We build and run our own animated figures for malls, parks and touring shows. We need a new centrepiece: a stationary, winged dragon with three heads that move.

1. Volume: 20 a year. Cost aim: EUR 12,000 each, including tooling spread over five years.
2. Movement: each head turns and nods by at least 20°, opens its jaw by at least 25° and blinks. The wings beat together through at least 25°, and the tail sways.
3. Pace: a full turn or nod takes 2.5 s at most, and a jaw opens within 1 s. The wings make at least 12 beats a minute. The heads must be able to move out of step.
4. Space: everything that moves stays inside a fenced bay 2.9 m long and 3.2 m wide.
5. Footing: a plinth 1.25 m by 1.15 m, with four M12 anchor points on a 900 mm square.
6. Transport: it goes through a truck door 2.1 m wide and 2.2 m high. Limbs may come off with hand tools. Mass is 180 kg at most.
7. Supply: our show cabinet stands beside it and feeds 24 V or less, 680 W at rating. The cable ends in a plug of size 10 B (EN 175301-801) with 42 poles of 10 A.
8. Faults: no control error may drive a limb past its end or one head into another. With the power off, the dragon holds its pose.
9. Visitors: some get over the fence. The structure must bear 150 N on a snout (downward, and also sideways on any head within reach), an open jaw, a wrist, the flank, the tail or a wing. Whatever a hand can reach is soft, a closing jaw bites with 20 N at most, and the drives can't be reached without a tool.
10. Weather: summer seasons outdoors, rain included.
11. Service: drives in the body and necks can be reached without damage to the skin.

The designer's answer:

**What the brief really loads**

The fence, the truck door and the visitor settle most of this. The bay is 2.9 m long. A dragon with one neck stretched forward and a straight tail would pass 3.4 m, so the tail curls round to one side. Two necks stand upright and the third reaches forward, low and to the right. That low neck is the worst case. A visitor's 150 N on the steel in its snout acts 1.1 m from the pivot: 166 N m. The neck's own weight adds up to 87 N m by estimate, so about 253 N m in all.

**Moving a neck that must not overrun**

A gearmotor directly on the neck's axis is the simplest drive. The 100 W worm gear I can afford bears 90 N m at rest, so 253 N m would break it. Linear actuators have the force, but they rely on limit switches, and item 8 rules out trusting those. Air cylinders sag when the supply is off.

I use a worm gearmotor that turns a crank, with a rod to a longer lever on the limb. The crank can turn for ever and the limb still swings only through its stroke. The worm holds the pose. On the low neck, a 21 mm throw works on a 101 mm arm: 2 × asin(21/101) = 24° of nod. At mid-stroke, 253 N m comes back to the crank as 253 × 21/99 = 54 N m, under the 90. In motion, the neck's weight asks for 87 × 21/99 = 18 N m of the motor's 25, and a tension spring takes some of that.

The other axes follow the same sum:

- Upright nod: 60 W, 15 N m, 16 mm throw on 77 mm, which gives 70 N m at mid-stroke. The neck needs some 50 N m there by estimate, before its spring helps. With a visitor on the snout the gear holds about 36 of its 45 N m.
- Upright turn: 21 mm on 100 mm gives 24° and 70 N m. The axis is vertical, so in motion only friction and inertia load it. A sideways 150 N on the snout, at most 0.88 m out, puts 150 × 0.88 × 21/98 = 28 N m on the gear, of 45.
- Low turn: 100 W, 28 mm on 80 mm, which gives 67 N m. Inertia takes about 7 (0.92 rad/s² × 8 kg m²). A sideways 150 N puts 62 N m on the gear, of 90.
- Wings: one 100 W motor and one crank with two rods, so the wings can't fall out of time. It gives 46 N m a wing, against some 27 for a wing's weight, and springs help. A visitor at a wing's end puts at most (150 × 1.34 + 2 × 27) × 21/77 = 70 N m on the gear, of 90.
- Tail: 60 W gives 55 N m about a vertical axis. A sideways 150 N at the end of its steel puts 150 × 0.81 × 21/77 = 33 N m on the gear, of 45.
- Jaw: 20 W, 2 N m, 15 mm on 58 mm, which gives 30° and 7.5 N m.
- Eyelids: a standard servo through equal 16 mm arms. Both lids of a head share one shaft.

The jaw's link is slotted. The motor only pushes the jaw open, and a spring shuts it, so a hand in the mouth meets the spring and not the gear. A jaw that is pulled down lands on a steel stop in the skull.

Eight gearmotors, three jaw motors and three servos add up to 5 × 60 + 3 × 100 + 3 × 20 + 3 × 5 = 675 W.

**Bearings and skeleton**

Nine pivots share one turned hub, 60 mm in diameter and 64 long, with a 47 mm seat at each end. The neck turns run on 6005 bearings, the rest on 6204. The low neck's 253 N m over 52 mm between the bearings makes 4.9 kN on each, against about 6.5 kN static for a 6005. That is enough, without much over.

The trunk frame is 40 mm square tube in S235 with laser-cut plates. A 10 mm S355 plate carries the three neck hubs. One central post would take all the tipping in bending. Two posts, one leaning toward the tail, take much of it as push and pull, and the rear one leads the cable up. The base is 1,100 × 950 mm, with four sleeves for the M12 anchors.

The limbs are bent S355 tube. I check each at its root with 150 N at the end of its steel:

- low neck, 32 × 2: (125 + 87) N m / 1.33 cm³ = 160 MPa
- wing spar, 25 × 2: about 190 N m / 0.77 cm³ = 250 MPa
- wing's leading edge, 20 × 2.5: 138 N m / 0.54 cm³ = 258 MPa
- arm, 25 × 2: 121 N m / 0.77 cm³ = 157 MPa
- tail, 30 × 2: 161 N m / 1.16 cm³ = 140 MPa

All stay below 355 MPa.

**A skin that twenty a year can pay for**

Carved foam under brushed silicone stretches over the joints and needs no moulds, but every dragon then costs weeks of handwork. I choose self-skinning foam, pressed in two-part moulds with its scales and colour. It doesn't stretch far enough for a neck root. So the hides part there on a ball round the pivot, with a 1.5 mm gap, and two rings of stretch fabric close the seam behind it.

The three heads are identical, so one set of head moulds makes 60 heads a year. Halves meet at the middle plane, which gives the moulds a plain parting; only the head's need a slide. Teeth are soft rubber on a strip, and claws and wing spurs are cast in the same rubber. Eyes and lids are printed resin under a 2 mm skin of it. The wing's skin is flat fabric, caught between the halves of its foam bones.

**Cables and hatches**

The socket sits on the far base rail. A blue loom climbs the rear post to a potted splice box on the keel, and fourteen leads go on from there, one a drive. They use 38 of the 42 poles. The low neck swings furthest, so its leads loop round its yoke for slack.

Five hatches lie over the crank drives: chest, right flank, behind each upright neck and under the low one. Each is a foam flap on a 2 mm aluminium plate, held by M6 socket screws.

**Order of building**

1. Weld and paint the base and the trunk frame, and bolt them together with eight M12.
2. Fit the bearings, yokes and trunk drives.
3. Build each neck aside and pin it in, then bolt on its skull with four M8.
4. Lay the cables and run the bare skeleton through every cycle.
5. Wrap the trunk's left half round arm and neck root through its slits, glue it and plug in the left wing. Then do the same on the right.
6. Close the chest, necks, heads, tail and arms, and screw on the hatches.

**Check against the brief**

1. Cost: not costed. Before release, parts, labour and a hundredth of the tooling must be added up against the EUR 12,000. Worm motors, one hub for nine pivots, laser-cut plate and shared head moulds serve it. The 40 different mouldings of green foam work against it, and so do six of rubber.
2. Movement: met. Turn and nod 24° or more, jaw 30°, wings and tail about 30°, lids 100°.
3. Pace: met at rated speed. Half a crank turn takes 2 s at 15 rpm and 0.86 s at the jaw's 35 rpm; the wings beat 15 times a minute. Each head has drives of its own, so the heads can move out of step.
4. Bay: met, about 2.55 × 2.85 m with every limb at its widest.
5. Footing: met, 1,100 × 1,010 mm over the socket, with anchors on 900 mm.
6. Door: met once the wings' seals have zips, about 1.96 m high and under 2 m wide with the wings off and the low neck parked inward. Mass: I budgeted 140 kg, but each neck carries its own motor and yoke, and my tally is 161. To be weighed.
7. Supply: met, 675 W and 38 poles.
8. Faults: the cranks can't overrun. The layout leaves about 30 mm between heads and necks at the closest phase, which is to be tested on the first build. Foam rubs where a jaw meets its throat, and a neck its socket or its neighbour's root. Pose without power: met by the worms. The eyelids have plain servos. An error turns a lid 12° too far before its soft edge meets the stalk of its eye, and 21° at most before its hard edge does: 1 N m at 13 mm is 77 N, little for 13 mm of resin. Without power, a head's two lids pull with 2 × 0.2 N × 10 mm = 4 N mm, and friction in the servo's gears holds many times that.
9. Loads: limbs, gears and main bearings meet them by the sums above. The jaw's loop and the chest's hoop, both of 10 mm S355 rod, stay under 200 MPa (on the jaw, 150 N × 260 mm / 2 legs / 98 mm³). The trunk frame and its root plate have no sum yet, and need one before release. To be tested: the bite, and the gearmotors' own shaft bearings, which a rod loads with up to 2.7 kN. The long bolts of the wing rods need some 30 kN of preload, about all that an M10 of class 8.8 gives, so they are of class 10.9 (over 40 kN). A rod end's ball then presses on its spacer, outside the bore's chamfer, with 40 kN / 38 mm² = 1,050 MPa, so the spacers are C45 hardened to 45 HRC, which yields at some 1,250. Missed: the flats that key the wing levers, whose corners yield by my sum. The wing levers must be thicker, on longer flats, to be worked out together with the levers that turn the necks and the tail, which have the same flats. Soft to the hand: met at the claws, wing spurs, eyes and lids, where bare resin would be hard. The eyes and lids keep a smaller core of it, which holds them true on their shaft. A lid's hard edge stands 2 mm behind its skin's, in a gap of 3 mm, too narrow for a finger. Missed at the painted steel base, which must be padded with foam. The loom lies only 5 mm over the far rail and the rear cross member, so its way has to be worked out together with the pads. Drives out of reach without a tool: missed at the belly. Where the loom enters in front of the rear post, the foam leaves 55 × 52 mm open, enough for a small hand, so a screwed cover must close it round the loom.
10. Rain: to be tested. The gearmotors are IP65 and the belly drains. The jaw motors and servos have only the foam over them, so both are bought sealed to IP65 as well.
11. Service: hatches of 200 × 140 mm, and 300 × 200 at the flank, lead to the drives of body and necks, though the tail's drive is at arm's length behind the flank's hatch. The left turn's motor has its shaft some 0.36 m from the middle of that hatch. Whether a key gets at all its screws isn't shown, and has to be worked out in the model.

One weak spot I accept: a head has no hatch, so its seam is slit and glued again. A wing's fabric seal is glued to it and must be freed before transport. That I can't accept, as hand tools must do: its hem needs a zip instead of the glue. Horns are not handholds, but visitors will pull at them all the same. A 12 mm tube as a horn's core would yield at about 140 N at its end, so the core is a solid rod: 140 × 12⁴ / (12⁴ − 8⁴) = 174 N.

The model that follows has neither the thicker levers nor the base's pads yet, nor the belly's cover and the seals' zips. All four hold up its release.

design.py (build123d, millimetres) builds the pieces and their assembly, and ends with product, the parts list, where each made piece names the folder of its shop programs. Its other words: bodies: what moves as one, the first standing still; joins: how the copies of a body hold; joints: a tree, each at 0 in the pose drawn; loops: pins that close a linkage; springs: their two ends; cables: drawn only; order: each copy with the way it comes from, and how far; show: about six seconds of the product at work; slings: cloth or cord fast to two bodies; yearly: how many are made in a year; spec: the ratings, loads, sizes and flows of such a product; drives: what moves each axis. Part 1 of 4:

FILE: design.py
"""Animatronic three-headed dragon: a welded steel skeleton, fourteen drives, and hides of skinned foam."""
import math
from bisect import bisect
from functools import cache
from itertools import accumulate, pairwise

from build123d import *
from build123d import SkipClean


# ---- Where the links are. The dragon faces -x; its left side is -y. The right wing mirrors the left one
NECK_Z = 740  # height of the three pitch axes
NECKS = {  # root x, y; heading; jaw pin ahead of and above the root; droop of the head
    "centre": ((-425, 0), 193, (292, 785), 18),
    "left": ((-245, -240), 235, (470, 782), 34),
    "right": ((-290, 275), 164, (899, 47), 22),
}
NECK_BALLS = {"centre": (162, 80, 0), "left": (130, 75, 0), "right": (145, 70, 30)}  # a neck's root: radius, depth under the pivot, lean
JAW_OPEN = 21
WING_AXIS, WING_FALL, WING_RISE = (150, 100, 612), 15, 41.5  # a point of the hinge; its fall toward the tail; the wing's rise
TAIL_PIVOT, TAIL_BALL = (511, 0, 325), (112, 60, 40)  # radius of the tail's root, distance behind the pivot, fall
CURL_START, CURL_ROLL = (760, 0, 232), 8  # the tail's curl lies in a slightly tilted plane
ARMS = {"left": ((-205, -320, 485), 203), "right": ((-205, 320, 485), 188)}  # shoulder, heading

# ---- Hides. Rows run the way the scales point: belly x, z; back x, z; half width; angle that the belly plates cover.
# Scales and plates are flat facets in regular rows
# The hides are moulded in halves, and part at each root, over a gaiter, so that a limb can turn there
NECK_SCALES, TRUNK_SCALES = (20, 6, 5, 4, 32), (20, 11, 4)  # pitch of the rows, scales in a row, height; rows to a belly plate, angle of the plates on the back
FOAM_WALL = 28
SEAM_GAP = 1.5  # between foam that moves and foam that stands
SOCKET_DEPTHS = {"centre": 55, "left": 45, "right": 45, "tail": 32}  # how far a root's edge dips into its socket
JAW_LIP = (26, 9)  # the jaw's hide ends in a lip that folds against the throat: length, wall
NAPE = (-110, -62, 172, 105)  # where a head meets its neck: x, throat z, crown z, half width
NECK_ROWS = {  # between the head and the root, in the neck's plane, from its pivot
    "centre": [(156, 750, 150, 1000, 106, 52), (152, 735, 55, 975, 106, 52), (151, 715, -25, 880, 108, 52), (153, 660, -72, 730, 114, 52),
               (168, 500, -92, 510, 128, 50), (192, 320, -102, 320, 143, 48), (208, 150, -112, 140, 154, 46), (196, 30, -135, 20, 160, 46)],
    "left": [(333, 781, 364, 1021, 106, 52), (326, 763, 238, 992, 106, 52), (318, 734, 150, 878, 107, 52), (288, 654, 80, 732, 111, 50),
             (240, 510, 2, 562, 118, 48), (172, 302, -94, 334, 127, 48), (135, 98, -128, 102, 131, 48)],
    "right": [(765, 33, 775, 272, 104, 50), (680, 43, 680, 306, 106, 50), (550, 38, 545, 304, 110, 50), (435, 18, 410, 278, 116, 50),
              (322, -16, 270, 238, 125, 50), (232, -68, 105, 200, 137, 50), (160, -108, -72, 132, 144, 50)],
}
TRUNK_ROWS = [(-592, 660, -258, 660, 167, 58), (-560, 565, -246, 654, 176, 62), (-502, 470, -228, 654, 190, 62), (-415, 368, -200, 666, 208, 58),
              (-325, 308, -165, 686, 220, 52), (-190, 282, -105, 712, 228, 48), (-20, 260, 0, 724, 228, 46), (150, 270, 175, 692, 212, 46),
              (315, 288, 355, 632, 176, 48), (410, 252, 480, 530, 143, 50), (450, 228, 562, 442, 123, 50)]
BRANCH_ROWS = {  # the chest's branches under the outer necks, from the neck's pivot, in its plane
    "left": [(135, -75, -135, -75, 135, 48), (124, -160, -150, -110, 131, 50), (78, -250, -175, -150, 120, 52), (-30, -340, -205, -200, 95, 52)],
    "right": [(95, -136, -165, 14, 150, 50), (40, -215, -200, -50, 142, 50), (-40, -295, -215, -110, 122, 50), (-110, -340, -220, -170, 90, 50)],
}
CROTCH = (-112, 14, -140)  # the right branch is open toward the centre neck: from x, to x, above z
BRANCH_FLARE = (14, 18, 24)  # the right branch's outer rim rises so far to meet its neck
LEVER_POCKET = [(19, -1), (19, 97), (-2, 97), (-2, 140), (-60, 140), (-60, -1)]  # in the right branch, for the yaw lever's end
BRANCH_TURN = {"left": 236, "right": 145}  # heading of a branch's plane
TAIL_ROOT_ROWS = [(545, 165, 665, 337, 98, 50), (640, 143, 700, 318, 87, 50), (715, 148, 730, 313, 82, 50), (760, 152, 760, 312, 80, 50)]
CURL_ROWS = [(0, 0, 80), (110, 4, 77), (200, 70, 75), (205, 180, 72), (110, 262, 71), (-40, 318, 70), (-160, 385, 70), (-212, 470, 70), (-190, 548, 70)]  # x, z, radius
TUFT_ROWS = [(0, -70, 0, 70, 70), (75, -54, 28, 96, 76), (180, 0, 92, 160, 82), (285, 88, 182, 232, 76), (362, 200, 290, 288, 48), (410, 282, 382, 322, 23),
             (432, 322, 424, 332, 6)]
TUFT_ROLL, TUFT_FLUTES, TUFT_TUBE = -30, 11, [(45, 0), (300, 218)]  # the tube bends and ends there inside the blade
ARM_ROWS = {  # from the shoulder's middle, in the arm's plane; here the plates are the folds on the arm's upper side
    "left": [(18, 88, -18, 92, 16, 20), (62, 62, -66, 70, 52, 20), (88, 5, -88, -5, 74, 25), (112, -85, -30, -130, 66, 45), (150, -180, 30, -250, 60, 55),
             (178, -198, 85, -330, 62, 55), (215, -192, 200, -332, 60, 60), (330, -182, 345, -299, 56, 60), (460, -165, 475, -255, 47, 60),
             (565, -140, 575, -238, 55, 60), (672, -152, 658, -226, 68, 60)],
    "right": [(18, 88, -18, 92, 16, 20), (62, 62, -66, 70, 52, 20), (88, 5, -88, -5, 74, 25), (100, -60, -55, -100, 68, 45), (124, -106, -8, -200, 62, 55),
              (152, -114, 66, -262, 62, 55), (198, -105, 204, -251, 60, 60), (320, -66, 352, -176, 53, 60), (440, -38, 456, -131, 46, 60), (512, -22, 517, -125, 54, 60),
              (582, -40, 567, -116, 66, 60)],
}
FINGER_ROWS = [(0, 27, 0, -27, 22, 60), (55, 22, 40, -27, 25, 60), (105, -12, 66, -42, 23, 60), (128, -66, 84, -74, 21, 60)]
FINGER_SPREAD, FINGER_PITCH, FINGER_SUNK = 14, 46, 12
HEAD_ROWS = [  # x; then y, z from the underside's middle round to the crown's middle
    (347, 0, 2, 8, 3, 15, 10, 18, 22, 17, 32, 13, 41, 7, 46, 0, 47),
    (336, 0, -2, 20, 0, 35, 8, 39, 25, 37, 44, 30, 60, 16, 68, 0, 70),
    (305, 0, -4, 28, -2, 47, 8, 52, 30, 49, 58, 41, 80, 22, 91, 0, 93),
    (260, 0, -4, 34, -2, 55, 8, 59, 34, 54, 66, 44, 94, 24, 107, 0, 110),
    (210, 0, -4, 40, -2, 64, 8, 68, 40, 62, 80, 51, 113, 28, 128, 0, 131),
    (160, 0, -4, 48, -2, 77, 8, 81, 46, 76, 95, 64, 134, 36, 150, 0, 153),
    (115, 0, -8, 56, -6, 89, 8, 95, 52, 92, 110, 84, 158, 48, 176, 0, 177),
    (72, 0, -28, 60, -20, 97, 8, 106, 58, 103, 120, 97, 168, 58, 188, 0, 190),
    (25, 0, -62, 62, -46, 101, 4, 113, 60, 109, 122, 98, 166, 58, 188, 0, 192),
    (-40, 0, -68, 62, -48, 100, 0, 113, 58, 106, 118, 86, 157, 50, 178, 0, 184),
]
HEAD_RELIEF = [  # ridges and hollows on the face: from x, z; to x, z; breadth; height
    ((135, 140), (85, 166), 15, 16), ((85, 166), (35, 152), 15, 16), ((240, 94), (140, 136), 13, 10), ((190, 76), (100, 116), 17, -8),
    ((215, 48), (45, 72), 13, 10), ((45, 72), (22, 120), 12, 5), ((330, 16), (20, 16), 11, 4), ((318, 66), (285, 80), 14, 7), ((-10, 20), (-45, -20), 30, 5)]
PALATE_Z, JAW_TOP, LINING = 9, -7, 4
HEAD_ROOM = [(-112, 78, -38, 148), (-30, 78, -44, 146), (25, 78, -44, 146), (80, 78, -44, 150), (82, 70, 30, 150), (150, 48, 30, 128),
             (200, 34, 30, 104)]  # x, half width, z, z
JAW_ROWS = [(324, 14, 16), (315, 30, 30), (282, 40, 38), (220, 51, 48), (160, 66, 60), (100, 84, 70), (50, 97, 70), (0, 101, 62)]  # x, half width, depth
EYE, EYE_R, EYE_SKIN, EYE_GAZE, EYE_SLOT = (72, 74, 125), 19, 2, 45, (23, 16)  # eyes and lids have a soft skin of that thickness
NOSTRIL = (303, 45, 71)
HORN_ROWS = [(0, 0, 15), (22, 1, 27), (60, 5, 36), (125, 10, 39), (215, 3, 34), (305, -2, 28), (380, 9, 21), (436, 31, 13), (470, 54, 5)]  # x, z, radius
HORN_SEAT, HORN_RIDGE = ((68, 47, 180), (-380, 244, 212)), (29, 5)  # root, and the point that it aims at; pitch and height of the ridges
SPIKE_ROWS = [(0, 0, 27), (50, 0, 24), (130, -3, 16), (205, 1, 10), (245, 7, 2.5)]
SPIKE_SEAT = ((-10, 99, 86), (-152, 290, 54))
BARB_ROWS = [(0, 0, 26), (40, 3, 25), (84, 19, 17), (117, 46, 8), (130, 67, 2.5)]
BARB_SEATS, BARB_HEADING = [(198, 27, -38), (82, 48, -54)], 152  # under the jaw; the way they curve
CLAW_ROWS = [(0, 0, 19), (40, 2, 18), (80, 12, 12), (112, 28, 6), (128, 42, 1.5)]
SPUR_ROWS = [(0, 0, 13), (50, 3, 12), (110, 4, 8), (150, 0, 2)]
TOOTH, FANG, TOOTH_TIP = (6, 21), (6.5, 31), 1.5  # radius, length; the radius of a tip
GUM = (15, 2)  # a row of teeth is one soft moulding on a strip of that breadth and thickness
UPPER_TEETH = [(128, 0), (150, 0), (172, 0), (194, 0), (216, 1), (238, 1), (260, 0), (282, 1), (303, 0), (322, 1), (337, 0)]  # x, whether it is a fang
LOWER_TEETH = [(143, 0), (164, 0), (185, 0), (206, 0), (227, 0), (248, 1), (269, 1), (290, 0), (309, 1)]
GULLET = (28, 76, 72, 24)  # where it starts, its radius, half width, and the angle to which it rises
TONGUE_ROWS = [(84, 30, 10), (130, 32, 14), (190, 25, 15), (240, 17, 12), (275, 6, 4)]

# ---- Wings, in their own plane: along the hinge, out from it (and radius)
WING_ROOT = -110
WING_ARM_ROWS = [(-110, 24, 36), (-110, 64, 36), (-110, 110, 42), (-108, 170, 38), (-94, 270, 32), (-84, 345, 32), (-104, 398, 33), (-160, 438, 28), (-225, 484, 28), (-260, 532, 28), (-250, 580, 23)]
WING_EDGE_ROWS = [(-250, 580, 23), (-214, 753, 19), (-142, 933, 18), (-58, 1089, 18), (26, 1236, 17), (112, 1341, 16), (208, 1405, 12), (323, 1457, 4)]
WING_FINGERS = {"long": (-40, 680), "middle": (28, 510), "short": (98, 392)}  # where each leaves the root, and its length
FINGER_BONE = (24, 15)  # radius at root and tip
WING_TRAIL, WING_WEB = [(-36, 410), (-48, 560), (20, 800), (134, 1110), (292, 1438)], 0.72  # the main panel's trailing edge; how much of a finger is webbed
WING_FRONT = [(-222, 96), (-204, 240)]
SPUR_SEAT = ((-69, 14, 375), (72, 46, 388))
MEMBRANE = 1

# ---- Base and trunk frame
BASE_L, BASE_W, BASE_TUBE, RAIL_WALL = 1100, 950, (50, 2.5), 2  # tube: side, wall; the four rails lie on the floor and are thinner
POST_X, POST_TOP, POST_LEAN = 265, 350, 14  # the rear post leans toward the tail
ANCHOR_X, ANCHOR_SLEEVE = 450, (20, 3)  # tubes through the rails take M12 floor anchors
FLANGE, FLANGE_BOLTS, FLANGE_HOLE, FLANGE_SLOT = 150, 110, 13.5, 3  # the rear holes are slotted so far each way
YOKE_PLATE, HEAVY, PLATE, BRACKET, SHEET = 12, 10, 8, 6, 3  # the gauges of steel
WELD_PLAY, FLAT_PLAY = 0.3, 0.05  # in a cut hole round what is welded into it; in a broached hole round its shaft
FRAME_TUBE, SOCKET_TUBE = (40, 2.5), (30, 2)
KEEL_X, UPRIGHT_X, BACK_RAIL_Z = (-335, 415), (-315, -60), 590
ARM_ROOT, TAIL_POST_X = (-168, 110), 275  # an arm's tube leaves the keel at that x, and rises from that y
ROOT_PLATE_Z, ROOT_RIB = 620, (190, 24)
TRUNK_HOOPS = {"chest": (-105, 492, 190), "belly": (250, 472, 159)}  # x, z, radius
STRINGER_PLAY = (0.05, 0.22)  # at its welds to a hoop and to a hatch's post
HOOP_OVERHANG, DRAIN = 8, (-20, 12)  # of a bar or stringer past its hoop; x and size of the belly's drain
# Five hatches lie over the drives, each a flap of foam on a guard plate that is screwed to posts
HATCH_SCREWS, HATCH_CORNER, GUARD, HATCH_WELL = 170, 30, 2, 14  # between two screws; an opening's corner; the plate's gauge; the foam's hole over a screw
GUARDS = {"Guard plate": (200, 140, [(k * HATCH_SCREWS / 2, 0) for k in (-1, 1)]),  # the opening's length and width, and the screws
          "Flank guard": (300, 200, [(x, k * HATCH_SCREWS / 2) for x in (-100, 100) for k in (-1, 1)])}
HATCH_POST, HATCH_TAP, FLAP_GRIP = (14, 36), (6, 14, 19), 1  # diameter, length; thread, its depth, that of its drill; a flap is so much larger all round than its opening
CHEST_HATCH, FLANK_HATCH = (-456, 455, 41), (12, 24)  # x, z and fall; on the right flank, so far aft of its stringers' middle and outside them
NECK_HATCHES = {"upright": (-97, 154), "low": (98, 180)}  # across and along the spine: behind an upright neck, and under the low one
BREAST_ARM, BREAST_FOOT = 20, (408, 510)  # the bracket for the chest's hatch: depth of an arm; from z to z on the front upright
GAITERS = {"centre": (55, 0), "left": (50, 0), "right": (48, 28), "tail": (40, 0)}  # two rings of stretch fabric at each root: breadth, shift of the hole
WING_SEAT, WING_SWING = (64, 38, 4.5, 11.5), 17  # a wing's gaiter lies on a flat: radius, height over the hinge, rise along and across it; its slot's half angle
TRUNK_SLIT = (-300, 2)  # x and width of the slit by which a trunk's half opens to go round arm and neck; it is glued shut
REAR_POST_X = POST_X + (POST_TOP - BASE_TUBE[0]) * math.tan(math.radians(POST_LEAN))
KEEL_Z = POST_TOP + 2 * PLATE
KEEL_TOP = KEEL_Z + FRAME_TUBE[0]
JUNCTION, JUNCTION_X, JUNCTION_BOLTS = (110, 90, 46), -170, 136
RIVET_NUT = (6, 10.5, 7, 0.5)  # M4: body, length, head, its height
INLET_AT, INLET_PLATE, INLET_BOLTS = (420, 32), (104, 56), (82, 40)  # x, z outside the far rail; the holes of a surface housing of size 10 B, EN 175301-801
LOOM, MOTOR_LEAD, JAW_LEAD, LID_LEAD, GLAND_L = 18, 7, 5, 4, 8
GLAND_SPOTS = {  # the side's heading, the place along it, the height
    "loom": (0, 30, 26), "wing": (0, -32, 22), "tail": (90, -42, 26), "centre yaw": (180, 32, 22), "left yaw": (270, -8, 32), "right yaw": (90, 8, 32),
    "centre pitch": (180, -34, 14), "centre jaw": (180, -34, 32), "centre lid": (180, -19, 32), "left pitch": (270, -44, 14), "left jaw": (270, -44, 32),
    "left lid": (270, -28, 32),
    "right pitch": (90, 44, 14), "right jaw": (90, 28, 32), "right lid": (90, 44, 32)}
CABLE_WAYS = {  # points that a cable passes
    "loom": [(284, 488, 58), (256, 424, 64), (250, 200, 64), (240, 80, 76), (250, 6, 150), (278, 0, 270), (256, 17, 333), (184, 44, 348), (44, 48, 345), (-28, 42, 408)],
    "wing": [(-40, -62, 428), (24, -98, 444)], "tail": [(-60, 92, 432), (200, 84, 424), (380, 94, 430), (444, 78, 474)],
    "centre yaw": [(-309, -50, 420), (-346, -57, 462)], "left yaw": [(-190, -84, 448), (-190, -100, 480)], "right yaw": [(-222, 104, 430), (-268, 134, 462)],
    "centre": [(-310, 48, 436), (-390, 24, 472), (-452, -30, 512)], "left": [(-240, -150, 470), (-272, -240, 520)], "right": [(-232, 150, 456), (-290, 262, 532)]}
SLACK_LOOPS = {  # the low neck swings furthest, so its leads loop round its yoke: body, and place from the neck's root
    "right pitch": [("right yoke", (20, 93, -71)), ("right yoke", (31, 93, -42))], "right lid": [("right yoke", (11, 90, -49))], "right jaw": [("frame", (20, -75, -70))]}

# ---- Pivots: one hub serves all nine
WING_EAR = 38  # radius of the bulkhead round a hub
HUB_D, HUB_L, HUB_BORE, SEAT_D, SEAT_L = 60, 64, 41, 47, 12
SEAT_GRIP = 0.02  # the seats are 47 N7
BEARINGS = {"6005": (25, 32, 12), "6204": (20, 28.6, 14)}  # bore, outside of the inner ring, width
SPACERS = {"Yaw collar": (25.3, 31, 3), "Pitch collar": (20, 27, 9.9, 1), "Hinge collar": (20.3, 27, 30), "Tail collar": (20.3, 27, 25),
           "Crank spacer": (10.2, 18, 4), "Rod spacer": (10.2, 15, 6), "Long rod spacer": (10.2, 18, 26)}  # bore, outside, length, and a larger chamfer
SLEEVES, SLEEVE_LAND = {"Yaw sleeve": (25.3, 31), "Pin sleeve": (20.3, 27)}, (40.6, 4)  # bore, outside; the land that centres a sleeve in its hub: diameter, width
DRIVE_END = (20, 14, 12, 20)  # a shaft's end: diameter, across its flats, thread, the thread's length
YAW_HEAD, HINGE_HEAD, TAIL_HEAD, TAIL_DROP = (40, 26), (32, 25), (40, 62), 40  # diameter, length; the tail's tube passes through its pin so far under the shoulder
YOKE_GAP, YOKE_DROP, YOKE_W = 88, 45, 60

# ---- Drives: a worm gearmotor turns a crank, and a rod rocks the limb
MOTORS = {60: (62, 105, 15, 2100), 100: (76, 120, 25, 3300)}  # watts: diameter and length of the can, N m at 15 rpm, grams
GEARBOXES = {60: (84, 30, 50.8), 100: (100, 40, 66)}  # diameter, the worm's offset, circle of the three screws. At rest they bear 45 and 90 N m
MOTOR_SHAFTS = {60: (14, 5, 2.3), 100: (18, 6, 2.8)}  # diameter, its key to DIN 6885, depth of the crank's keyway
CRANK_Z, CRANK_T, CRANK_RIM, CRANK_SLIT = 11, 12, 8, 1.5  # a crank: from the motor's face; thickness; round its bore
PINCH, PINCH_HOLE = 5.5, 6.6  # an M6 screw, so far from the bore, draws the slit shut
BALL_R, BALL_W, ROD_END_L, ROD_END_COLLAR = 9.5, 14, 43, (19, 6.5)  # rod end SI10T/K, ISO 12240-4
ROD_PLANE = CRANK_Z + CRANK_T + SPACERS["Crank spacer"][2] + BALL_W / 2
CRANKS = {"Pitch crank": (16, 60), "Crank": (21, 60), "Heavy crank": (21, 100), "Long crank": (28, 100)}  # throw, and the watts of its motor
RODS = {"Short rod": 130, "Rod": 150, "Pitch rod": 196}  # between the balls
ROD_STUDS = {"Short rod": 75, "Rod": 95, "Pitch rod": 140}
LEVERS = {"Long lever": 100, "Short lever": 80, "Wing lever": 80}
YAW_DRIVES = {"centre": ("Crank", "Long lever", -75, 15, 0), "left": ("Crank", "Long lever", 100, 10, -15),
              "right": ("Long crank", "Short lever", -105, -32, -20)}  # crank, lever; headings of the lever at mid-stroke, the rod and the motor's can
YAW_BIAS = {"centre": -9, "left": 12, "right": -21.8}  # mid-stroke lies so far to the left: each neck turns away from its neighbour
TAIL_DRIVE = ("Crank", "Short lever", 225, 135, 205)
SPINE_D, SPINE_OFFSET, SPINE_LEAN = 32, 46, {"upright": 6, "low": 70}
SPINE_PATHS = {"centre": (300, [(30, 640)], 160), "left": (300, [], 160), "right": (600, [], 100)}  # the first leg, further corners, the last leg
STANCE = {"centre": "upright", "left": "upright", "right": "low"}
PITCH_DRIVES = {  # crank, lever; the motor's shaft, across and along the spine, and the heading of its can; the spring's post
    "upright": ("Pitch crank", 77, (-10, 210), 90, (-56, 145)), "low": ("Heavy crank", 101, (-18, 219), 78, (-70, 162))}
PITCH_BIAS = {"upright": 10, "low": 0}  # mid-stroke lies so far forward: the upright necks bow away from each other
PITCH_CATCH, TOE = 15, (26, 6)  # so far past mid-stroke a toe lands on the yoke, should a rod be taken off or fail: its reach there, its radius
SPRINGS_WOUND = {"Neck spring": (3.5, 24, 23, 112), "Low neck spring": (4, 36, 16, 112), "Wing spring": (3.5, 24, 25, 119),
                 "Jaw spring": (2, 18, 20, 66)}  # wire, outside, coils, free length
POST_D, POST_GROOVE, POST_SPIGOT, POST_TIP = 12, (8, 5.5), 8, 5.5  # of a spring post; its groove: diameter, width
SPRING_POSTS = {"Spring post": 20.5, "Long spring post": 30.5}  # from the shoulder to the groove
WING_SPRING_AT, WING_SPRING_ARM = (54, -126), 50
NECK_GUSSET = (112, 27, 8)  # ties hub and spine together sideways: length, and breadth at each end
HOOP_ROD, HEAVY_ROD, NECK_HOOPS = 8, 10, {"Small hoop": 79, "Large hoop": 95}
NECK_ROOMS = {  # along the neck from the head: share of its length, and the room's radius or the hoop that stands there
    "centre": [(0, 78), (0.1, 80), (0.2, 80), (0.31, "Small hoop"), (0.43, "Small hoop"), (0.55, "Large hoop"), (0.68, 116), (0.8, 128), (0.9, 134), (1, 135)],
    "left": [(0, 78), (0.05, 80), (0.1, 82), (0.15, 82), (0.2, 82), (0.3, 82), (0.38, "Small hoop"), (0.47, "Small hoop"), (0.56, "Large hoop"), (0.7, 104), (0.85, 108),
             (1, 108)],
    "right": [(0, 78), (0.1, 80), (0.18, "Small hoop"), (0.32, "Small hoop"), (0.46, "Large hoop"), (0.58, 106), (0.7, 112), (0.8, 124), (0.9, 131), (1, 128)],
}
EAR_POCKET = (64, [(-44, 70), (-38, 111), (3, 120), (70, 120), (70, 70)])  # in the low neck's hide, over its yoke: half width, and x, z from the pivot
LIMB_TUBE, TAIL_TUBE, TUBE_WALL, EDGE_TUBE, RIB_ROD = 25, 30, 2, (20, 2.5), 12
ELBOWS, WRIST = {"left": (128, -272), "right": (78, -205)}, (-120, -55)  # an arm's tube bends and ends so far behind the hand's end
PALM = [(-90, 19), (-54, 43), (-26, 50)]  # half the plate that joins three finger rods to the arm's tube
FINGER_ROD_ENDS = (32, 25)  # a finger's rod reaches so far back on to the palm, and into its claw
CURL_PATH, CURL_LAST_LEG = [(200, 0), (225, 225)], 166
SOCKET_SPAN, SOCKET_BOLTS, SPAR_HOLE, ROOT_ROD_AT, RIB_SWEEP, RIB_SHARE = (-48, 72), (-34, 8), 9, 88, 10, 0.55
FOOT, FOOT_COLLAR, FOOT_SPIGOT = (25.6, 11), (28, 3), (20.8, 35)  # a spar's foot: diameter, and from its axis to the flat that two screws draw against the socket

# ---- Inside a head
HEAD_FLANGE, HEAD_BOLTS, HEAD_FLANGE_T, SKULL_GAP = 80, 55, 5, 72
SKULL_OUTLINE = [(-95, 15, 0), (-30, 4, -10), (0, 0, 15), (36, 24, -10), (205, 44, 10), (205, 84, 10), (86, 134, 12), (-22, 150, 12), (-95, 95, 0)]
SKULL_WINDOWS = [(135, 74, 26), (62, 72, 24)]
SKULL_TIE, SKULL_TIE_AT = (20, SKULL_GAP + 2 * SHEET, 2.5), (184, 64)  # a tube through both sides closes the frame at the snout: diameter, length, wall
JAW_CRANK, JAW_LEVER, JAW_LINK, JAW_MOTOR = 15, 58, 60, (-60, 56)
JAW_MOTOR_HOLES = [(x, y) for x in (-9, 31) for y in (-14, 14)]  # gearmotor of the 5840 size
JAW_PIN_PLAY, JAW_CRANK_Z = 0.6, 8  # along the pin, for the welded skull; from the motor's face to its crank, in which the shaft ends 1 short
# The motor only pushes a jaw open, and a spring shuts it, with 20 N at the teeth at most. The link's slot lets a jaw stay open on a hand, or be pulled down to its stop
JAW_SLOT, JAW_STOP = (34, 6.2), (18, 10, 14.5)  # length, width; the stop: so far past mid-stroke, diameter, length
JAW_SPRING_ARM, JAW_SPRING_AT = 38, (-86, 30)
HORN_ROD, HORN_CORE = 12, (-12, 300, 100)  # a horn's rod: under the horn's axis, its reach into the horn, z of its foot in the skull
JAW_HUB, JAW_PIN, JAW_LOOP = (20, 14, 66), 10, (17, 260)  # the hub: outside, bore, length; the loop: half width, reach
JAW_PIN_UNDER = 0.06  # off the pin's diameter, so that it runs free with its zinc on and the bushes pressed in
SERVO, SERVO_HOLES, LID_ARM = (4, 125), [(x, y) for x in (-34, 14) for y in (-5, 5)], 16  # its shaft; the holes of a standard 40 x 20 servo from there
LID_SHAFT, LID_SPAN, LID_TURN, EYE_STALK = (4, 3.5, 130), (50, 230), 100, 14  # the shaft: diameter, over its flat, length

# ======== Sculpting
def polar(r, angle):
    return r * math.cos(math.radians(angle)), r * math.sin(math.radians(angle))


def blend(marks, rows, s):
    """The row at s, on a smooth curve through rows that stand at marks."""
    k = min(max(bisect(marks, s) - 1, 0), len(rows) - 2)
    h = marks[k + 1] - marks[k]
    t = (s - marks[k]) / h

    def slope(i):
        a, b = max(i - 1, 0), min(i + 1, len(rows) - 1)
        return [(v - u) / (marks[b] - marks[a]) for u, v in zip(rows[a], rows[b])]

    return [(1 + 2 * t) * (1 - t) ** 2 * a + t * (1 - t) ** 2 * h * p + t * t * (3 - 2 * t) * b + t * t * (t - 1) * h * q
            for a, b, p, q in zip(rows[k], rows[k + 1], slope(k), slope(k + 1))]


class Limb:
    """Half of a smooth body, on the +Y side of its own XZ plane. s runs along it; the angle runs from its belly (0) to its back (180)."""

    def __init__(self, rows):
        self.rows = rows
        self.marks = [0, *accumulate((math.dist(a[:2], b[:2]) + math.dist(a[2:4], b[2:4])) / 2 for a, b in pairwise(rows))]
        self.length = self.marks[-1]
        self.row = cache(lambda s: blend(self.marks, self.rows, s))

    def plates(self, s):
        return self.row(s)[5]

    def point(self, s, angle, wall=0):
        x0, z0, x1, z1, half = self.row(s)[:5]
        c, y = polar(1, angle)
        c *= 1 - 2 * wall / math.hypot(x1 - x0, z1 - z0)
        return Vector((x0 + x1 + c * (x0 - x1)) / 2, y * (half - wall), (z0 + z1 + c * (z0 - z1)) / 2)

    def ring(self, s, wall=0, sides=20):
        return [self.point(s, 360 * (k + 0.5) / sides, wall) for k in range(sides)]

    def room(self, wall, steps):
        return [self.ring(self.length * k / steps, wall) for k in range(steps + 1)]


class Flared(Limb):
    """A limb whose flank is drawn out at its first row."""

    def point(self, s, angle, wall=0):
        return super().point(s, angle, wall) + Vector(BRANCH_FLARE) * polar(max(1 - s / self.marks[1], 0), angle)[1]


class Skull(Limb):
    """Half of a head, from the snout to the nape, with its brow, cheek, lip and nostril."""

    def __init__(self):
        x, throat, crown, half = NAPE
        nape = [v for a in (0, 32, 62, 91, 120, 140, 158, 180) for v in (polar(half, a)[1], (throat + crown) / 2 + polar((throat - crown) / 2, a)[0])]
        self.rows = [*HEAD_ROWS, (x, *nape)]
        self.marks = [0, *accumulate(math.hypot(a[0] - b[0], (a[7] - b[7]) / 2) for a, b in pairwise(self.rows))]
        self.length = self.marks[-1]
        self.row = cache(lambda s: blend(self.marks, self.rows, s))

    def plates(self, s):
        return 22

    def point(self, s, angle, wall=0):
        x, *rest = self.row(s)
        spots = list(zip(rest[::2], rest[1::2]))
        marks = [0, *accumulate(math.dist(a, b) for a, b in pairwise(spots))]
        y, z = blend(marks, spots, marks[-1] * angle / 180)
        for (x0, z0), (x1, z1), breadth, height in HEAD_RELIEF:
            t = min(max(((x - x0) * (x1 - x0) + (z - z0) * (z1 - z0)) / math.dist((x0, z0), (x1, z1)) ** 2, 0), 1)
            y += height * min(y / 40, 1) * math.exp(-(math.dist((x, z), (x0 + t * (x1 - x0), z0 + t * (z1 - z0))) / breadth) ** 2)
        return Vector(x, y, z)


def tubular(rows, plates=50):
    """Rows of a round limb, from its middle line: (x, z, radius)."""
    out = []
    for k, (x, z, r) in enumerate(rows):
        a, b = rows[max(k - 1, 0)], rows[min(k + 1, len(rows) - 1)]
        dx, dz = (b[0] - a[0], b[1] - a[1]) if k else (1, 0) if x == z == 0 else (b[0] - x, b[1] - z)
        u, v = r * dz / math.hypot(dx, dz), -r * dx / math.hypot(dx, dz)
        out.append((x + u, z + v, x - u, z - v, r, plates))
    return out


def band(a, b):
    """Facets between two rows of as many points."""
    return [t for (p, q), (r, s) in zip(pairwise(a), pairwise(b)) for t in ((p, q, s), (p, s, r)) if t[0] is not t[1] and t[1] is not t[2] and t[2] is not t[0]]


def closed(facets):
    shell = Shell([Face(Wire.make_polygon(f)) for f in facets])
    return Solid(shell)


def sheath(rings):
    """A solid through closed rings of points: the room that is hollowed out of a hide."""
    return closed([rings[0], rings[-1], *(f for a, b in pairwise(rings) for f in band([*a, a[0]], [*b, b[0]]))])


def scaled(limb, pitch, across, relief, plate_rows=4, crest=14, whole=False):
    """A limb as a solid with its surface detail: belly plates, staggered rows of scales, and a crest of small plates."""
    rows = plate_rows * max(round(limb.length / pitch / plate_rows), 1)
    step, last = limb.length / rows, 2 * across

    def raised(s, angle, height):
        p = limb.point(s, angle)
        along, round_ = limb.point(s + 1, angle) - p, limb.point(s, angle + 1) - limb.point(s, angle - 1)
        out = along.cross(round_).normalized() if 0 < angle < 180 else along.cross(Vector(0, 90 - angle, 0)).normalized()
        out *= math.copysign(height * min(along.length, 1), out.dot(p - (limb.point(s, 0) + limb.point(s, 180)) / 2))
        return p + out

    def peak(s, angle):
        """A scale's ridge leans toward the flank, so that it leaves the mould."""
        p = limb.point(s, angle)
        out = raised(s, angle, relief) - p
        return p + out * 0.45 + Vector(0, 0.55 * out.length ** 2 / max(out.Y, 0.6 * out.length), 0)

    def angle_at(s, j):
        return limb.plates(s) + (180 - crest - limb.plates(s)) * j / last

    @cache
    def corner(k, j):
        return limb.point(k * step, angle_at(k * step, j))

    facets = []
    for k in range(rows + 1):
        for j in range((k + 1) % 2, last + 1, 2):
            around = [corner(a, b) for a, b in ((k - 1, j), (k, j - 1), (k + 1, j), (k, j + 1)) if 0 <= a <= rows and 0 <= b <= last]
            if len(around) == 3:
                facets.append(around)
                continue
            root, left, tip, right = around
            s = (k + 0.56) * step
            a, b = (peak(s, angle_at(s, j + way * 0.4)) for way in (-1, 1))
            facets += [(root, left, a), (root, a, b), (root, b, right), (left, tip, a), (a, tip, b), (b, tip, right)]

    def plating(j, period, shares, height, bulge):
        """Overlapping plates from the edge j of the scales to the parting."""
        rings = []
        for k in range(0, rows + 1, 2):
            lifts = [(0, k % period / period)] if k % period or k in (0, rows) else [(-0.13 * step, 1), (0, 0)]
            for back, lift in lifts:
                ring = []
                for share in shares:
                    s = k * step + back + bulge * (1 - share ** 2) * (0 < k < rows)
                    angle = limb.plates(s) * share if j == 0 else 180 - crest * share
                    ring.append(raised(s, angle, height * lift ** 0.7))
                rings.append([*ring, corner(k, j)])
        facets.extend(f for a, b in pairwise(rings) for f in band(a, b))
        return rings

    belly = plating(0, plate_rows, (0, 0.2, 0.4, 0.58, 0.76, 0.93), 1.7 * relief, 0.22 * plate_rows * step)
    back = plating(last, 2, (0, 0.4, 0.75) if crest > 30 else (0, 0.7), 1.5 * relief, 0.6 * step)
    ends = [[*belly[n], *(corner(k, j) for j in range(2, last, 2)), *back[n][::-1]] for n, k in ((0, 0), (-1, rows))]
    if not whole:
        return closed([*facets, *ends, [r[0] for r in belly + back[::-1]]])
    other = lambda points: [Vector(p.X, -p.Y, p.Z) for p in points]
    return closed([*facets, *map(other, facets), *(e + other(e[-2:0:-1]) for e in ends)])


def smooth(rows, count=10, half=False):
    """A smooth round body through (x, z, radius) in the XZ plane, or its +Y half."""
    limb, wires = Limb(tubular(rows)), []
    for k in range(count):
        a, top, b = (limb.point(limb.length * k / (count - 1), angle) for angle in (0, 90, 180))
        mid = (a + b) / 2
        wires.append(Wire([Edge.make_three_point_arc(a, mid + Vector(0, (a - mid).length, 0), b), Edge.make_line(b, a)]) if half
                     else Wire.make_circle((a - mid).length, Plane(mid, x_dir=a - mid, z_dir=(a - mid).cross(top - mid))))
    return Solid.make_loft(wires)


def aimed(origin, target, up=(0, 0, 1)):
    """A place whose X points from origin at target, with Z toward up."""
    x, up = (Vector(target) - Vector(origin)).normalized(), Vector(up)
    return Location(Plane(origin, x_dir=x, z_dir=up - x * up.dot(x)))


def mirrored(place):
    """The same place on the other side of the XZ plane, for a piece that is symmetric about its own XZ plane."""
    p = Plane(place)
    flip = lambda v: Vector(v.X, -v.Y, v.Z)
    return Location(Plane(flip(p.origin), x_dir=flip(p.x_dir), z_dir=flip(p.z_dir)))


def at(place, x=0, y=0, z=0):
    return (place * Pos(x, y, z)).position


def hollowed(form, room, side=1):
    """A hide: its form less its room."""
    with BuildPart() as hide, SkipClean():
        add(form, clean=False)
        if room:
            add(room, clean=False, mode=Mode.SUBTRACT)
    return hide.part if side > 0 else other_hand(hide.part)


def other_hand(piece):
    with BuildPart() as other, SkipClean():
        add(piece.mirror(Plane.XZ), clean=False)
    return other.part


def carved(form, *cuts, joined=()):
    with SkipClean():
        form = form.fuse(*joined) if joined else form
        return max((form.cut(*cuts) if cuts else form).solids(), key=lambda s: s.bounding_box(optimal=False).diagonal)


# ======== Places of the links
NECK = {n: Pos(*root, NECK_Z) * Rot(0, 0, heading) for n, (root, heading, _, _) in NECKS.items()}
BRANCH = {side: Pos(*NECKS[side][0], NECK_Z) * Rot(0, 0, heading) for side, heading in BRANCH_TURN.items()}
HEAD_ON_NECK = {n: Pos(pin[0], 0, pin[1]) * Rot(0, droop, 0) for n, (_, _, pin, droop) in NECKS.items()}
HEAD = {n: NECK[n] * HEAD_ON_NECK[n] for n in NECKS}
JAW = {n: HEAD[n] * Rot(0, JAW_OPEN, 0) for n in NECKS}
BACK = Pos(WING_AXIS[0], 0, WING_AXIS[2]) * Rot(0, WING_FALL, 0)  # X along the wing hinges
WING = {side: BACK * Pos(0, way * WING_AXIS[1], 0) * Rot(-way * (90 - WING_RISE), 0, 0) for side, way in (("left", -1), ("right", 1))}  # Z out along the wing
CURL = Pos(CURL_START) * Rot(-CURL_ROLL, 0, 0) * Rot(90, 0, 0)  # Y up
ARM = {side: Pos(shoulder) * Rot(0, 0, heading) for side, (shoulder, heading) in ARMS.items()}
JAW_FOAM = Pos(0, 0, JAW_TOP) * Rot(-90, 0, 0)  # the jaw's hide is moulded on its flat top
HORN_AT = aimed(*HORN_SEAT, up=(0, -0.1, 1))
SPIKE_AT = aimed(*SPIKE_SEAT)
BARBS_AT = [aimed(seat, Vector(seat) - (0, 0, 1), up=(*polar(1, BARB_HEADING), 0)) for seat in BARB_SEATS]


def end_of(rows, k=-1):
    """The place at a limb's end: X along the limb, Z toward its belly."""
    x0, z0, x1, z1 = rows[k][:4]
    before = rows[-2]
    mid, ahead = Vector((x0 + x1) / 2, 0, (z0 + z1) / 2), Vector(z0 - z1, 0, x1 - x0)
    ahead *= math.copysign(1, ahead.dot(mid - Vector(before[0] + before[2], 0, before[1] + before[3]) / 2))
    return aimed(mid, mid + ahead, up=(x0 - x1, 0, z0 - z1))


TUFT = CURL * end_of(tubular(CURL_ROWS)) * Rot(90 + TUFT_ROLL, 0, 0)
FINGERS_AT = {side: [end_of(rows) * Pos(-FINGER_SUNK - 8 * abs(k), k * FINGER_PITCH, 0) * Rot(0, 0, k * FINGER_SPREAD) for k in (-1, 0, 1)]
              for side, rows in ARM_ROWS.items()}
CLAW_AT = end_of(FINGER_ROWS) * Rot(180, 0, 0)
PALM_AT = {side: end_of(rows) * Pos(0, 0, -(HOOP_ROD + BRACKET) / 2) for side, rows in ARM_ROWS.items()}  # in the middle of the plate's thickness


# ======== Helpers for steel
def belt(circles):
    """A face whose outline runs anticlockwise round circles (x, y, r): r < 0 is a hollow corner, r = 0 a sharp one."""
    turns = [math.degrees(math.atan2(b[1] - a[1], b[0] - a[0]) - math.acos((a[2] - b[2]) / math.dist(a[:2], b[:2]))) for a, b in pairwise([*circles, circles[0]])]
    edges = []
    for k, (x, y, r) in enumerate(circles):
        on = lambda angle, c=(x, y, r): Vector(c[:2]) + Vector(polar(c[2], angle))
        sweep_ = (turns[k] - turns[k - 1]) % 360 - 360 * (r < 0)
        if r:
            edges.append(Edge.make_three_point_arc(on(turns[k - 1]), on(turns[k - 1] + sweep_ / 2), on(turns[k])))
        edges.append(Edge.make_line(on(turns[k]), on(turns[k], circles[(k + 1) % len(circles)])))
    return Face(Wire(edges))


def holes(d, spots):
    """Round holes, as a list of faces to be cut out."""
    return [Pos(*spot) * Face(Wire.make_circle(d / 2)) for spot in spots]


def flatted(d, across, both=True):
    """The face of a shaft with one or two flats, which lie toward Y."""
    low = -across / 2 if both else -d
    high = across / 2 if both else across - d / 2
    return (Face(Wire.make_circle(d / 2)) & Face(Wire.make_polygon([(-d, low), (d, low), (d, high), (-d, high)]))).faces()[0]


def plate(thickness, outline, *openings):
    """A flat piece on z = 0."""
    with BuildPart() as piece:
        with BuildSketch():
            add(outline)
            for opening in openings:
                add(opening, mode=Mode.SUBTRACT)
        extrude(amount=thickness)
    return piece.part


def rounded(w, h, r, x=0, y=0):
    return belt([(x + a * (w / 2 - r), y + b * (h / 2 - r), r) for a, b in ((1, -1), (1, 1), (-1, 1), (-1, -1))])


def square(pitch, x=0, y=0):
    return [(x + a * pitch / 2, y + b * pitch / 2) for a in (-1, 1) for b in (-1, 1)]


def turned(profile):
    """A round piece about Z, from its half section (radius, z)."""
    with BuildPart() as piece:
        with BuildSketch(Plane.XZ):
            Polygon(*profile, align=None)
        revolve(axis=Axis.Z)
    return piece.part


def ring_profile(bore, outside, length, edge=0.3):
    a, b = bore / 2, outside / 2
    return [(a + edge, 0), (b - edge, 0), (b, edge), (b, length - edge), (b - edge, length), (a + edge, length), (a, length - edge), (a, edge)]


def box_tube(tube, length, mitres=(0, 0), bores=(), holes=()):
    """Square tube along Z from 0. A mitre moves the cut by its tangent times x; bores (z, diameter) run along Y, and holes through the +Y wall only."""
    side, wall = tube
    with BuildPart() as piece:
        with BuildSketch(Plane.XY.offset(-side)):
            RectangleRounded(side, side, 1.6 * wall)
            RectangleRounded(side - 2 * wall, side - 2 * wall, 0.6 * wall, mode=Mode.SUBTRACT)
        extrude(amount=length + 2 * side)
        for z, mitre, keep in ((0, mitres[0], Keep.TOP), (length, mitres[1], Keep.BOTTOM)):
            split(bisect_by=Plane((0, 0, z), z_dir=(-math.tan(math.radians(mitre)), 0, 1)), keep=keep)
        for z, d in bores:
            with Locations(Pos(0, 0, z) * Rot(90, 0, 0)):
                Cylinder(d / 2, 2 * side, mode=Mode.SUBTRACT)
        for z, d in holes:
            with Locations(Pos(0, side / 2, z) * Rot(90, 0, 0)):
                Cylinder(d / 2, 4 * wall, mode=Mode.SUBTRACT)
    return piece.part


def bent_path(corners, radii):
    """Straights and bends through corners."""
    corners = [Vector(c) for c in corners]
    radii = radii if isinstance(radii, (list, tuple)) else [radii] * len(corners)
    edges, last = [], corners[0]
    for a, b, c, r in zip(corners, corners[1:], corners[2:], radii):
        u, v = (b - a).normalized(), (c - b).normalized()
        reach = r * math.tan(math.radians(u.get_angle(v)) / 2)
        edges += [Edge.make_line(last, b - u * reach), Edge.make_tangent_arc(b - u * reach, u, b + v * reach)]
        last = b + v * reach
    return [*edges, Edge.make_line(last, corners[-1])]


def bent(path, d, wall=0):
    """Rod or tube along a path."""
    with BuildPart() as piece:
        with BuildSketch(Plane(path[0] @ 0, z_dir=path[0] % 0)):
            Circle(d / 2)
            if wall:
                Circle(d / 2 - wall, mode=Mode.SUBTRACT)
        sweep(path=Wire(path))
    return piece.part


def groove(path, d, sides=12):
    """The bed of a rod or tube in the foam, a little tight so that it grips."""
    rings = []
    for edge in path:
        steps = 1 if edge.geom_type == GeomType.LINE else math.ceil(edge.length / edge.radius / 0.25)
        for k in range(bool(rings), steps + 1):
            p, t = edge @ (k / steps), edge % (k / steps)
            side = (Vector(0, 1, 0) - t * t.Y).normalized()
            rings.append([p + side * c + t.cross(side) * s for c, s in (polar(d / 2, 360 * (n + 0.5) / sides) for n in range(sides))])
    return sheath(rings)


def open_bed(path, d):
    """A groove that is drawn back to the parting, for a tube that lies beside it."""
    rings = []
    for edge in path:
        steps = 1 if edge.geom_type == GeomType.LINE else 4
        for k in range(bool(rings), steps + 1):
            p, t = edge @ (k / steps), edge % (k / steps)
            side = (Vector(0, 1, 0) - t * t.Y).normalized()
            ring = [p + side * c + t.cross(side) * s for c, s in (polar(d / 2, a) for a in range(-90, 91, 45))]
            rings.append([*ring, *(Vector(q.X, -2, q.Z) for q in (ring[-1], ring[0]))])
    return closed([f for r in (rings[0], rings[-1]) for f in (r[:5], (r[4], r[5], r[6]), (r[4], r[6], r[0]))]
                  + [f for a, b in pairwise(rings) for f in band([*a, a[0]], [*b, b[0]])])


def in_plane(points):
    return [Vector(x, 0, z) for x, z, *_ in points]


def moved(path, place):
    return [place * edge for edge in path]


# ======== Base and trunk frame
def make_flange():
    return plate(PLATE, rounded(FLANGE, FLANGE, 20), holes(FLANGE_HOLE, square(FLANGE_BOLTS)))


def make_tail_lug():
    corner, reach = FLANGE / 2 - 20, TAIL_PIVOT[0] - REAR_POST_X
    return plate(PLATE, belt([(corner, -corner, 20), (reach, 0, 42), (corner, corner, 20), (-corner, corner, 20), (-corner, -corner, 20)]),
                 [belt([(x + k * FLANGE_SLOT, y, FLANGE_HOLE / 2) for k in (-1, 1)]) for x, y in square(FLANGE_BOLTS)], holes(HUB_D + WELD_PLAY, [(reach, 0)]))


def back_rail_length():
    fall = math.radians(WING_FALL)
    return WING_AXIS[0] + (BULKHEAD_X + (BACK_RAIL_Z - WING_AXIS[2]) * math.sin(fall)) / math.cos(fall) - UPRIGHT_X[1] - FRAME_TUBE[0] / 2


def rocker_motor(pivot, rod, drive, z):
    """Where a level linkage's crank turns: a rod's length from the middle of the lever's stroke, along the rod's heading."""
    crank, lever, lever_heading, rod_heading, can = drive
    mid = Vector(pivot[:2]) + Vector(polar(math.sqrt(LEVERS[lever] ** 2 - CRANKS[crank][0] ** 2), lever_heading))
    return Pos(mid + Vector(*polar(RODS[rod], rod_heading), z)) * Rot(0, 0, can)


YAW_HUB_Z = ROOT_PLATE_Z + HEAVY / 2
YAW_LEVER_Z = YAW_HUB_Z - HUB_L / 2 - SPACERS["Yaw collar"][2] - HEAVY
BALL_OFF = SPACERS["Rod spacer"][2] + BALL_W / 2
DECK_Z = YAW_LEVER_Z - BALL_OFF - ROD_PLANE
YAW_MOTOR = {n: rocker_motor(NECKS[n][0], "Rod", drive, DECK_Z) for n, drive in YAW_DRIVES.items()}
PIN_STACK = HUB_L - 2 * SEAT_L + 2 * BEARINGS["6204"][2]
HINGE_LEVER, TAIL_LEVER = (PIN_STACK / 2 + SPACERS[collar][2] for collar in ("Hinge collar", "Tail collar"))  # from a hub's middle to its lever
TAIL_HUB_Z = KEEL_Z - PLATE / 2
TAIL_MOTOR = rocker_motor(TAIL_PIVOT, "Short rod", TAIL_DRIVE, TAIL_HUB_Z + TAIL_LEVER + HEAVY + BALL_OFF + ROD_PLANE) * Rot(180, 0, 0)
SOCKET_X = WING_ROOT - FOOT[1] - SOCKET_TUBE[1] + SOCKET_TUBE[0] / 2
BULKHEAD_X = SOCKET_X + SOCKET_TUBE[0] / 2 + HINGE_HEAD[1] + PIN_STACK / 2 - BRACKET / 2
BULKHEAD = BACK * Location(Plane.YZ.offset(BULKHEAD_X))
WING_MOTOR = Pos(0, 2 - RODS["Rod"])  # on the bulkhead
SIDE_RAIL_L, MEMBER_L, POST_L = BASE_L - BASE_TUBE[0], BASE_W - 2 * BASE_TUBE[0], POST_TOP - BASE_TUBE[0]
TUBES = {  # what box_tube takes
    "Side rail": dict(tube=(BASE_TUBE[0], RAIL_WALL), length=SIDE_RAIL_L, mitres=(45, -45), bores=[(SIDE_RAIL_L / 2 + k * ANCHOR_X, ANCHOR_SLEEVE[0]) for k in (-1, 1)]),
    "End rail": dict(tube=(BASE_TUBE[0], RAIL_WALL), length=BASE_W - BASE_TUBE[0], mitres=(45, -45)),
    "Cross member": dict(tube=BASE_TUBE, length=MEMBER_L),
    "Front post": dict(tube=BASE_TUBE, length=POST_L),
    "Rear post": dict(tube=BASE_TUBE, length=POST_L / math.cos(math.radians(POST_LEAN)), mitres=(POST_LEAN, POST_LEAN)),
    "Keel": dict(tube=FRAME_TUBE, length=KEEL_X[1] - KEEL_X[0], holes=[(JUNCTION_X + k * JUNCTION_BOLTS / 2 - KEEL_X[0], RIVET_NUT[0]) for k in (-1, 1)]),
    "Upright": dict(tube=FRAME_TUBE, length=ROOT_PLATE_Z - KEEL_TOP),
    "Tail post": dict(tube=FRAME_TUBE, length=TAIL_MOTOR.position.Z - BRACKET - KEEL_TOP),
    "Back rail": dict(tube=FRAME_TUBE, length=back_rail_length(), mitres=(0, WING_FALL)),
    "Wing socket": dict(tube=SOCKET_TUBE, length=SOCKET_SPAN[1] - SOCKET_SPAN[0], holes=[(z - SOCKET_SPAN[0], SPAR_HOLE) for z in SOCKET_BOLTS]),
}
MOTOR_SCREWS = {watts: [polar(circle / 2, a) for a in (60, 180, 300)] for watts, (_, _, circle) in GEARBOXES.items()}


def make_tube(piece):
    return box_tube(**TUBES[piece])


def motor_holes(place, crank):
    """For the screws and the boss of the motor that turns that crank."""
    watts = CRANKS[crank][1]
    return holes(6.6, [tuple(at(place, *spot))[:2] for spot in MOTOR_SCREWS[watts]]) + holes(MOTOR_SHAFTS[watts][0] + 10.4, [tuple(place.position)[:2]])


def make_deck():
    spot = {n: tuple(place.position)[:2] for n, place in YAW_MOTOR.items()}
    (front, rear), side = UPRIGHT_X, FRAME_TUBE[0]
    outline = belt([(front - 10, -18, 20), (*spot["centre"], 40), (*spot["left"], 40), (rear + 10, -18, 20), (rear + 10, 18, 20), (*spot["right"], 46),
                    (front - 10, 18, 20)])
    return plate(BRACKET, outline, *(motor_holes(YAW_MOTOR[n], YAW_DRIVES[n][0]) for n in NECKS),
                 *(rounded(side + WELD_PLAY, side + WELD_PLAY, 3, x) for x in UPRIGHT_X), holes(84, [(-143, 6)]), holes(44, [(-244, 36)]))


def root_outline():
    hubs = {n: v[0] for n, v in NECKS.items()}
    return belt([(*hubs["centre"], 42), (-372, -82, -30), (*hubs["left"], 42), (-160, -70, -30), (UPRIGHT_X[1] + 14, -16, 14), (UPRIGHT_X[1] + 14, 16, 14),
                 (-196, 74, -36), (*hubs["right"], 42), (-384, 82, -30)])


def make_root_plate():
    return plate(HEAVY, root_outline(), holes(HUB_D + WELD_PLAY, [v[0] for v in NECKS.values()]), holes(68, [tuple(YAW_MOTOR["centre"].position)[:2]]))


def make_root_rib():
    length, depth = ROOT_RIB
    return plate(BRACKET, belt([(0, 0, 0), (0, -depth, 0), (40, -depth, 0), (length, -8, 0), (length, 0, 0)]))


def make_bulkhead():
    y, half = WING_AXIS[1], FRAME_TUBE[0] / 2 + 0.2
    foot = (KEEL_TOP - at(BULKHEAD, 0, 0, BRACKET).Z) / math.cos(math.radians(WING_FALL))
    right = [(half, foot, 0), (half, foot - 26, 0), (half + 12, foot - 20, 6), (y, 0, WING_EAR)]
    outline = belt([*right, *((-x, z, r) for x, z, r in right[::-1])])
    return plate(BRACKET, outline, holes(HUB_D + WELD_PLAY, [(-y, 0), (y, 0)]), motor_holes(WING_MOTOR, "Heavy crank"),
                 holes(POST_SPIGOT + 0.2, [(k * WING_SPRING_AT[0], WING_SPRING_AT[1]) for k in (-1, 1)]), holes(52, [(0, -80)]))


def make_tail_bracket():
    x, y, _ = TAIL_MOTOR.position
    return plate(BRACKET, belt([(TAIL_POST_X - 16, -16, 10), (TAIL_POST_X + 16, -16, 10), (x, y, 40), (TAIL_POST_X - 16, 16, 10)]), motor_holes(TAIL_MOTOR, TAIL_DRIVE[0]))


def hoop_path(radius, offset, d):
    """A hoop with its own spoke, which runs along X at that offset from its middle."""
    knee, straight = 2 * d, 2.5 * d
    start = 180 - math.degrees(math.asin((offset + knee) / math.hypot(radius - knee, straight)) + math.atan2(straight, radius - knee))
    on = lambda angle: Vector(polar(radius, angle))
    ahead = Vector(polar(1, start - 90))
    bend_end = on(start) - ahead * straight
    bend_start = bend_end - Vector(polar(knee, start)) - Vector(0, knee)
    around = 360 - math.degrees((straight + 2 * knee + 2 * d) / radius)
    return [Edge.make_line((0.75 * math.sqrt(radius ** 2 - offset ** 2), offset), bend_start), Edge.make_tangent_arc(bend_start, (-1, 0), bend_end),
            Edge.make_line(bend_end, on(start)),
            Edge.make_three_point_arc(on(start), on(start - around / 2), on(start - around))]


def trunk_hoop_path(hoop):
    """A closed ring; its ends meet on X, where its bar is welded across them."""
    radius = TRUNK_HOOPS[hoop][2]
    return [Edge.make_three_point_arc(*(polar(radius, angle) for angle in (0.2, 180, 359.8)))]


def bar_reach(hoop):
    """Where the bar under the keel crosses a hoop: y, and z from the hoop's middle."""
    _, z, radius = TRUNK_HOOPS[hoop]
    drop = KEEL_Z - HEAVY_ROD / 2 - z
    return math.sqrt(radius ** 2 - drop ** 2), drop


def bar_length(hoop):
    return 2 * round(bar_reach(hoop)[0] + HOOP_OVERHANG)

def stringer(y, z):
    """Where a stringer lies on each hoop; the signs say on which flank, and whether above or below. The right flank's two hold its hatch's posts between them."""
    off, height = (HEAVY_ROD + HOOP_ROD) / 2 + STRINGER_PLAY[0], (HATCH_SCREWS + HATCH_POST[0] + HOOP_ROD) / 2 + STRINGER_PLAY[1]
    return [Vector(x, y * math.sqrt((r + off) ** 2 - height ** 2), middle + z * height) for x, middle, r in TRUNK_HOOPS.values()]


STRINGER_L = round(math.dist(*stringer(1, 1)) + 2 * HOOP_OVERHANG)


def hatch_place(hatch):
    """The middle of a guard plate's back, with X along it and Y outward. A neck's is given in the neck's own plane."""
    if hatch == "chest":
        x, z, fall = CHEST_HATCH
        return Pos(x, 0, z) * Rot(0, -fall, 0) * Location(Plane((0, 0, 0), x_dir=(0, 0, 1), z_dir=(0, -1, 0)))
    if hatch == "flank":
        front, rear = ((a + b) / 2 for a, b in zip(stringer(1, 1), stringer(1, -1)))
        return aimed((front + rear) / 2, rear) * Pos(*FLANK_HATCH, 0)
    x, z = NECK_HATCHES[STANCE[hatch]]
    return Rot(0, SPINE_LEAN[STANCE[hatch]], 0) * Location(Plane((x, 0, z), x_dir=(0, 0, 1), z_dir=(0, math.copysign(1, x), 0)))


def guard_of(hatch):
    return "Flank guard" if hatch == "flank" else "Guard plate"


def hatch_seats(hatch):
    """Where a hatch's screws go into their posts, with Z outward."""
    return [hatch_place(hatch) * Pos(x, 0, z) * Rot(-90, 0, 0) for x, z in GUARDS[guard_of(hatch)][2]]


def make_guard(guard):
    length, width, screws = GUARDS[guard]
    return plate(GUARD, rounded(length - 2, width - 2, HATCH_CORNER), holes(6.6, screws))


def make_hatch_post():
    (d, length), (thread, tapped_depth, drilled_depth) = HATCH_POST, HATCH_TAP
    core = (thread - 1) / 2
    return turned([(0, -length), (d / 2, -length), (d / 2, 0), (thread / 2, 0), (thread / 2, -tapped_depth), (core, -tapped_depth), (core, 0.6 * core - drilled_depth),
                   (0, -drilled_depth)])
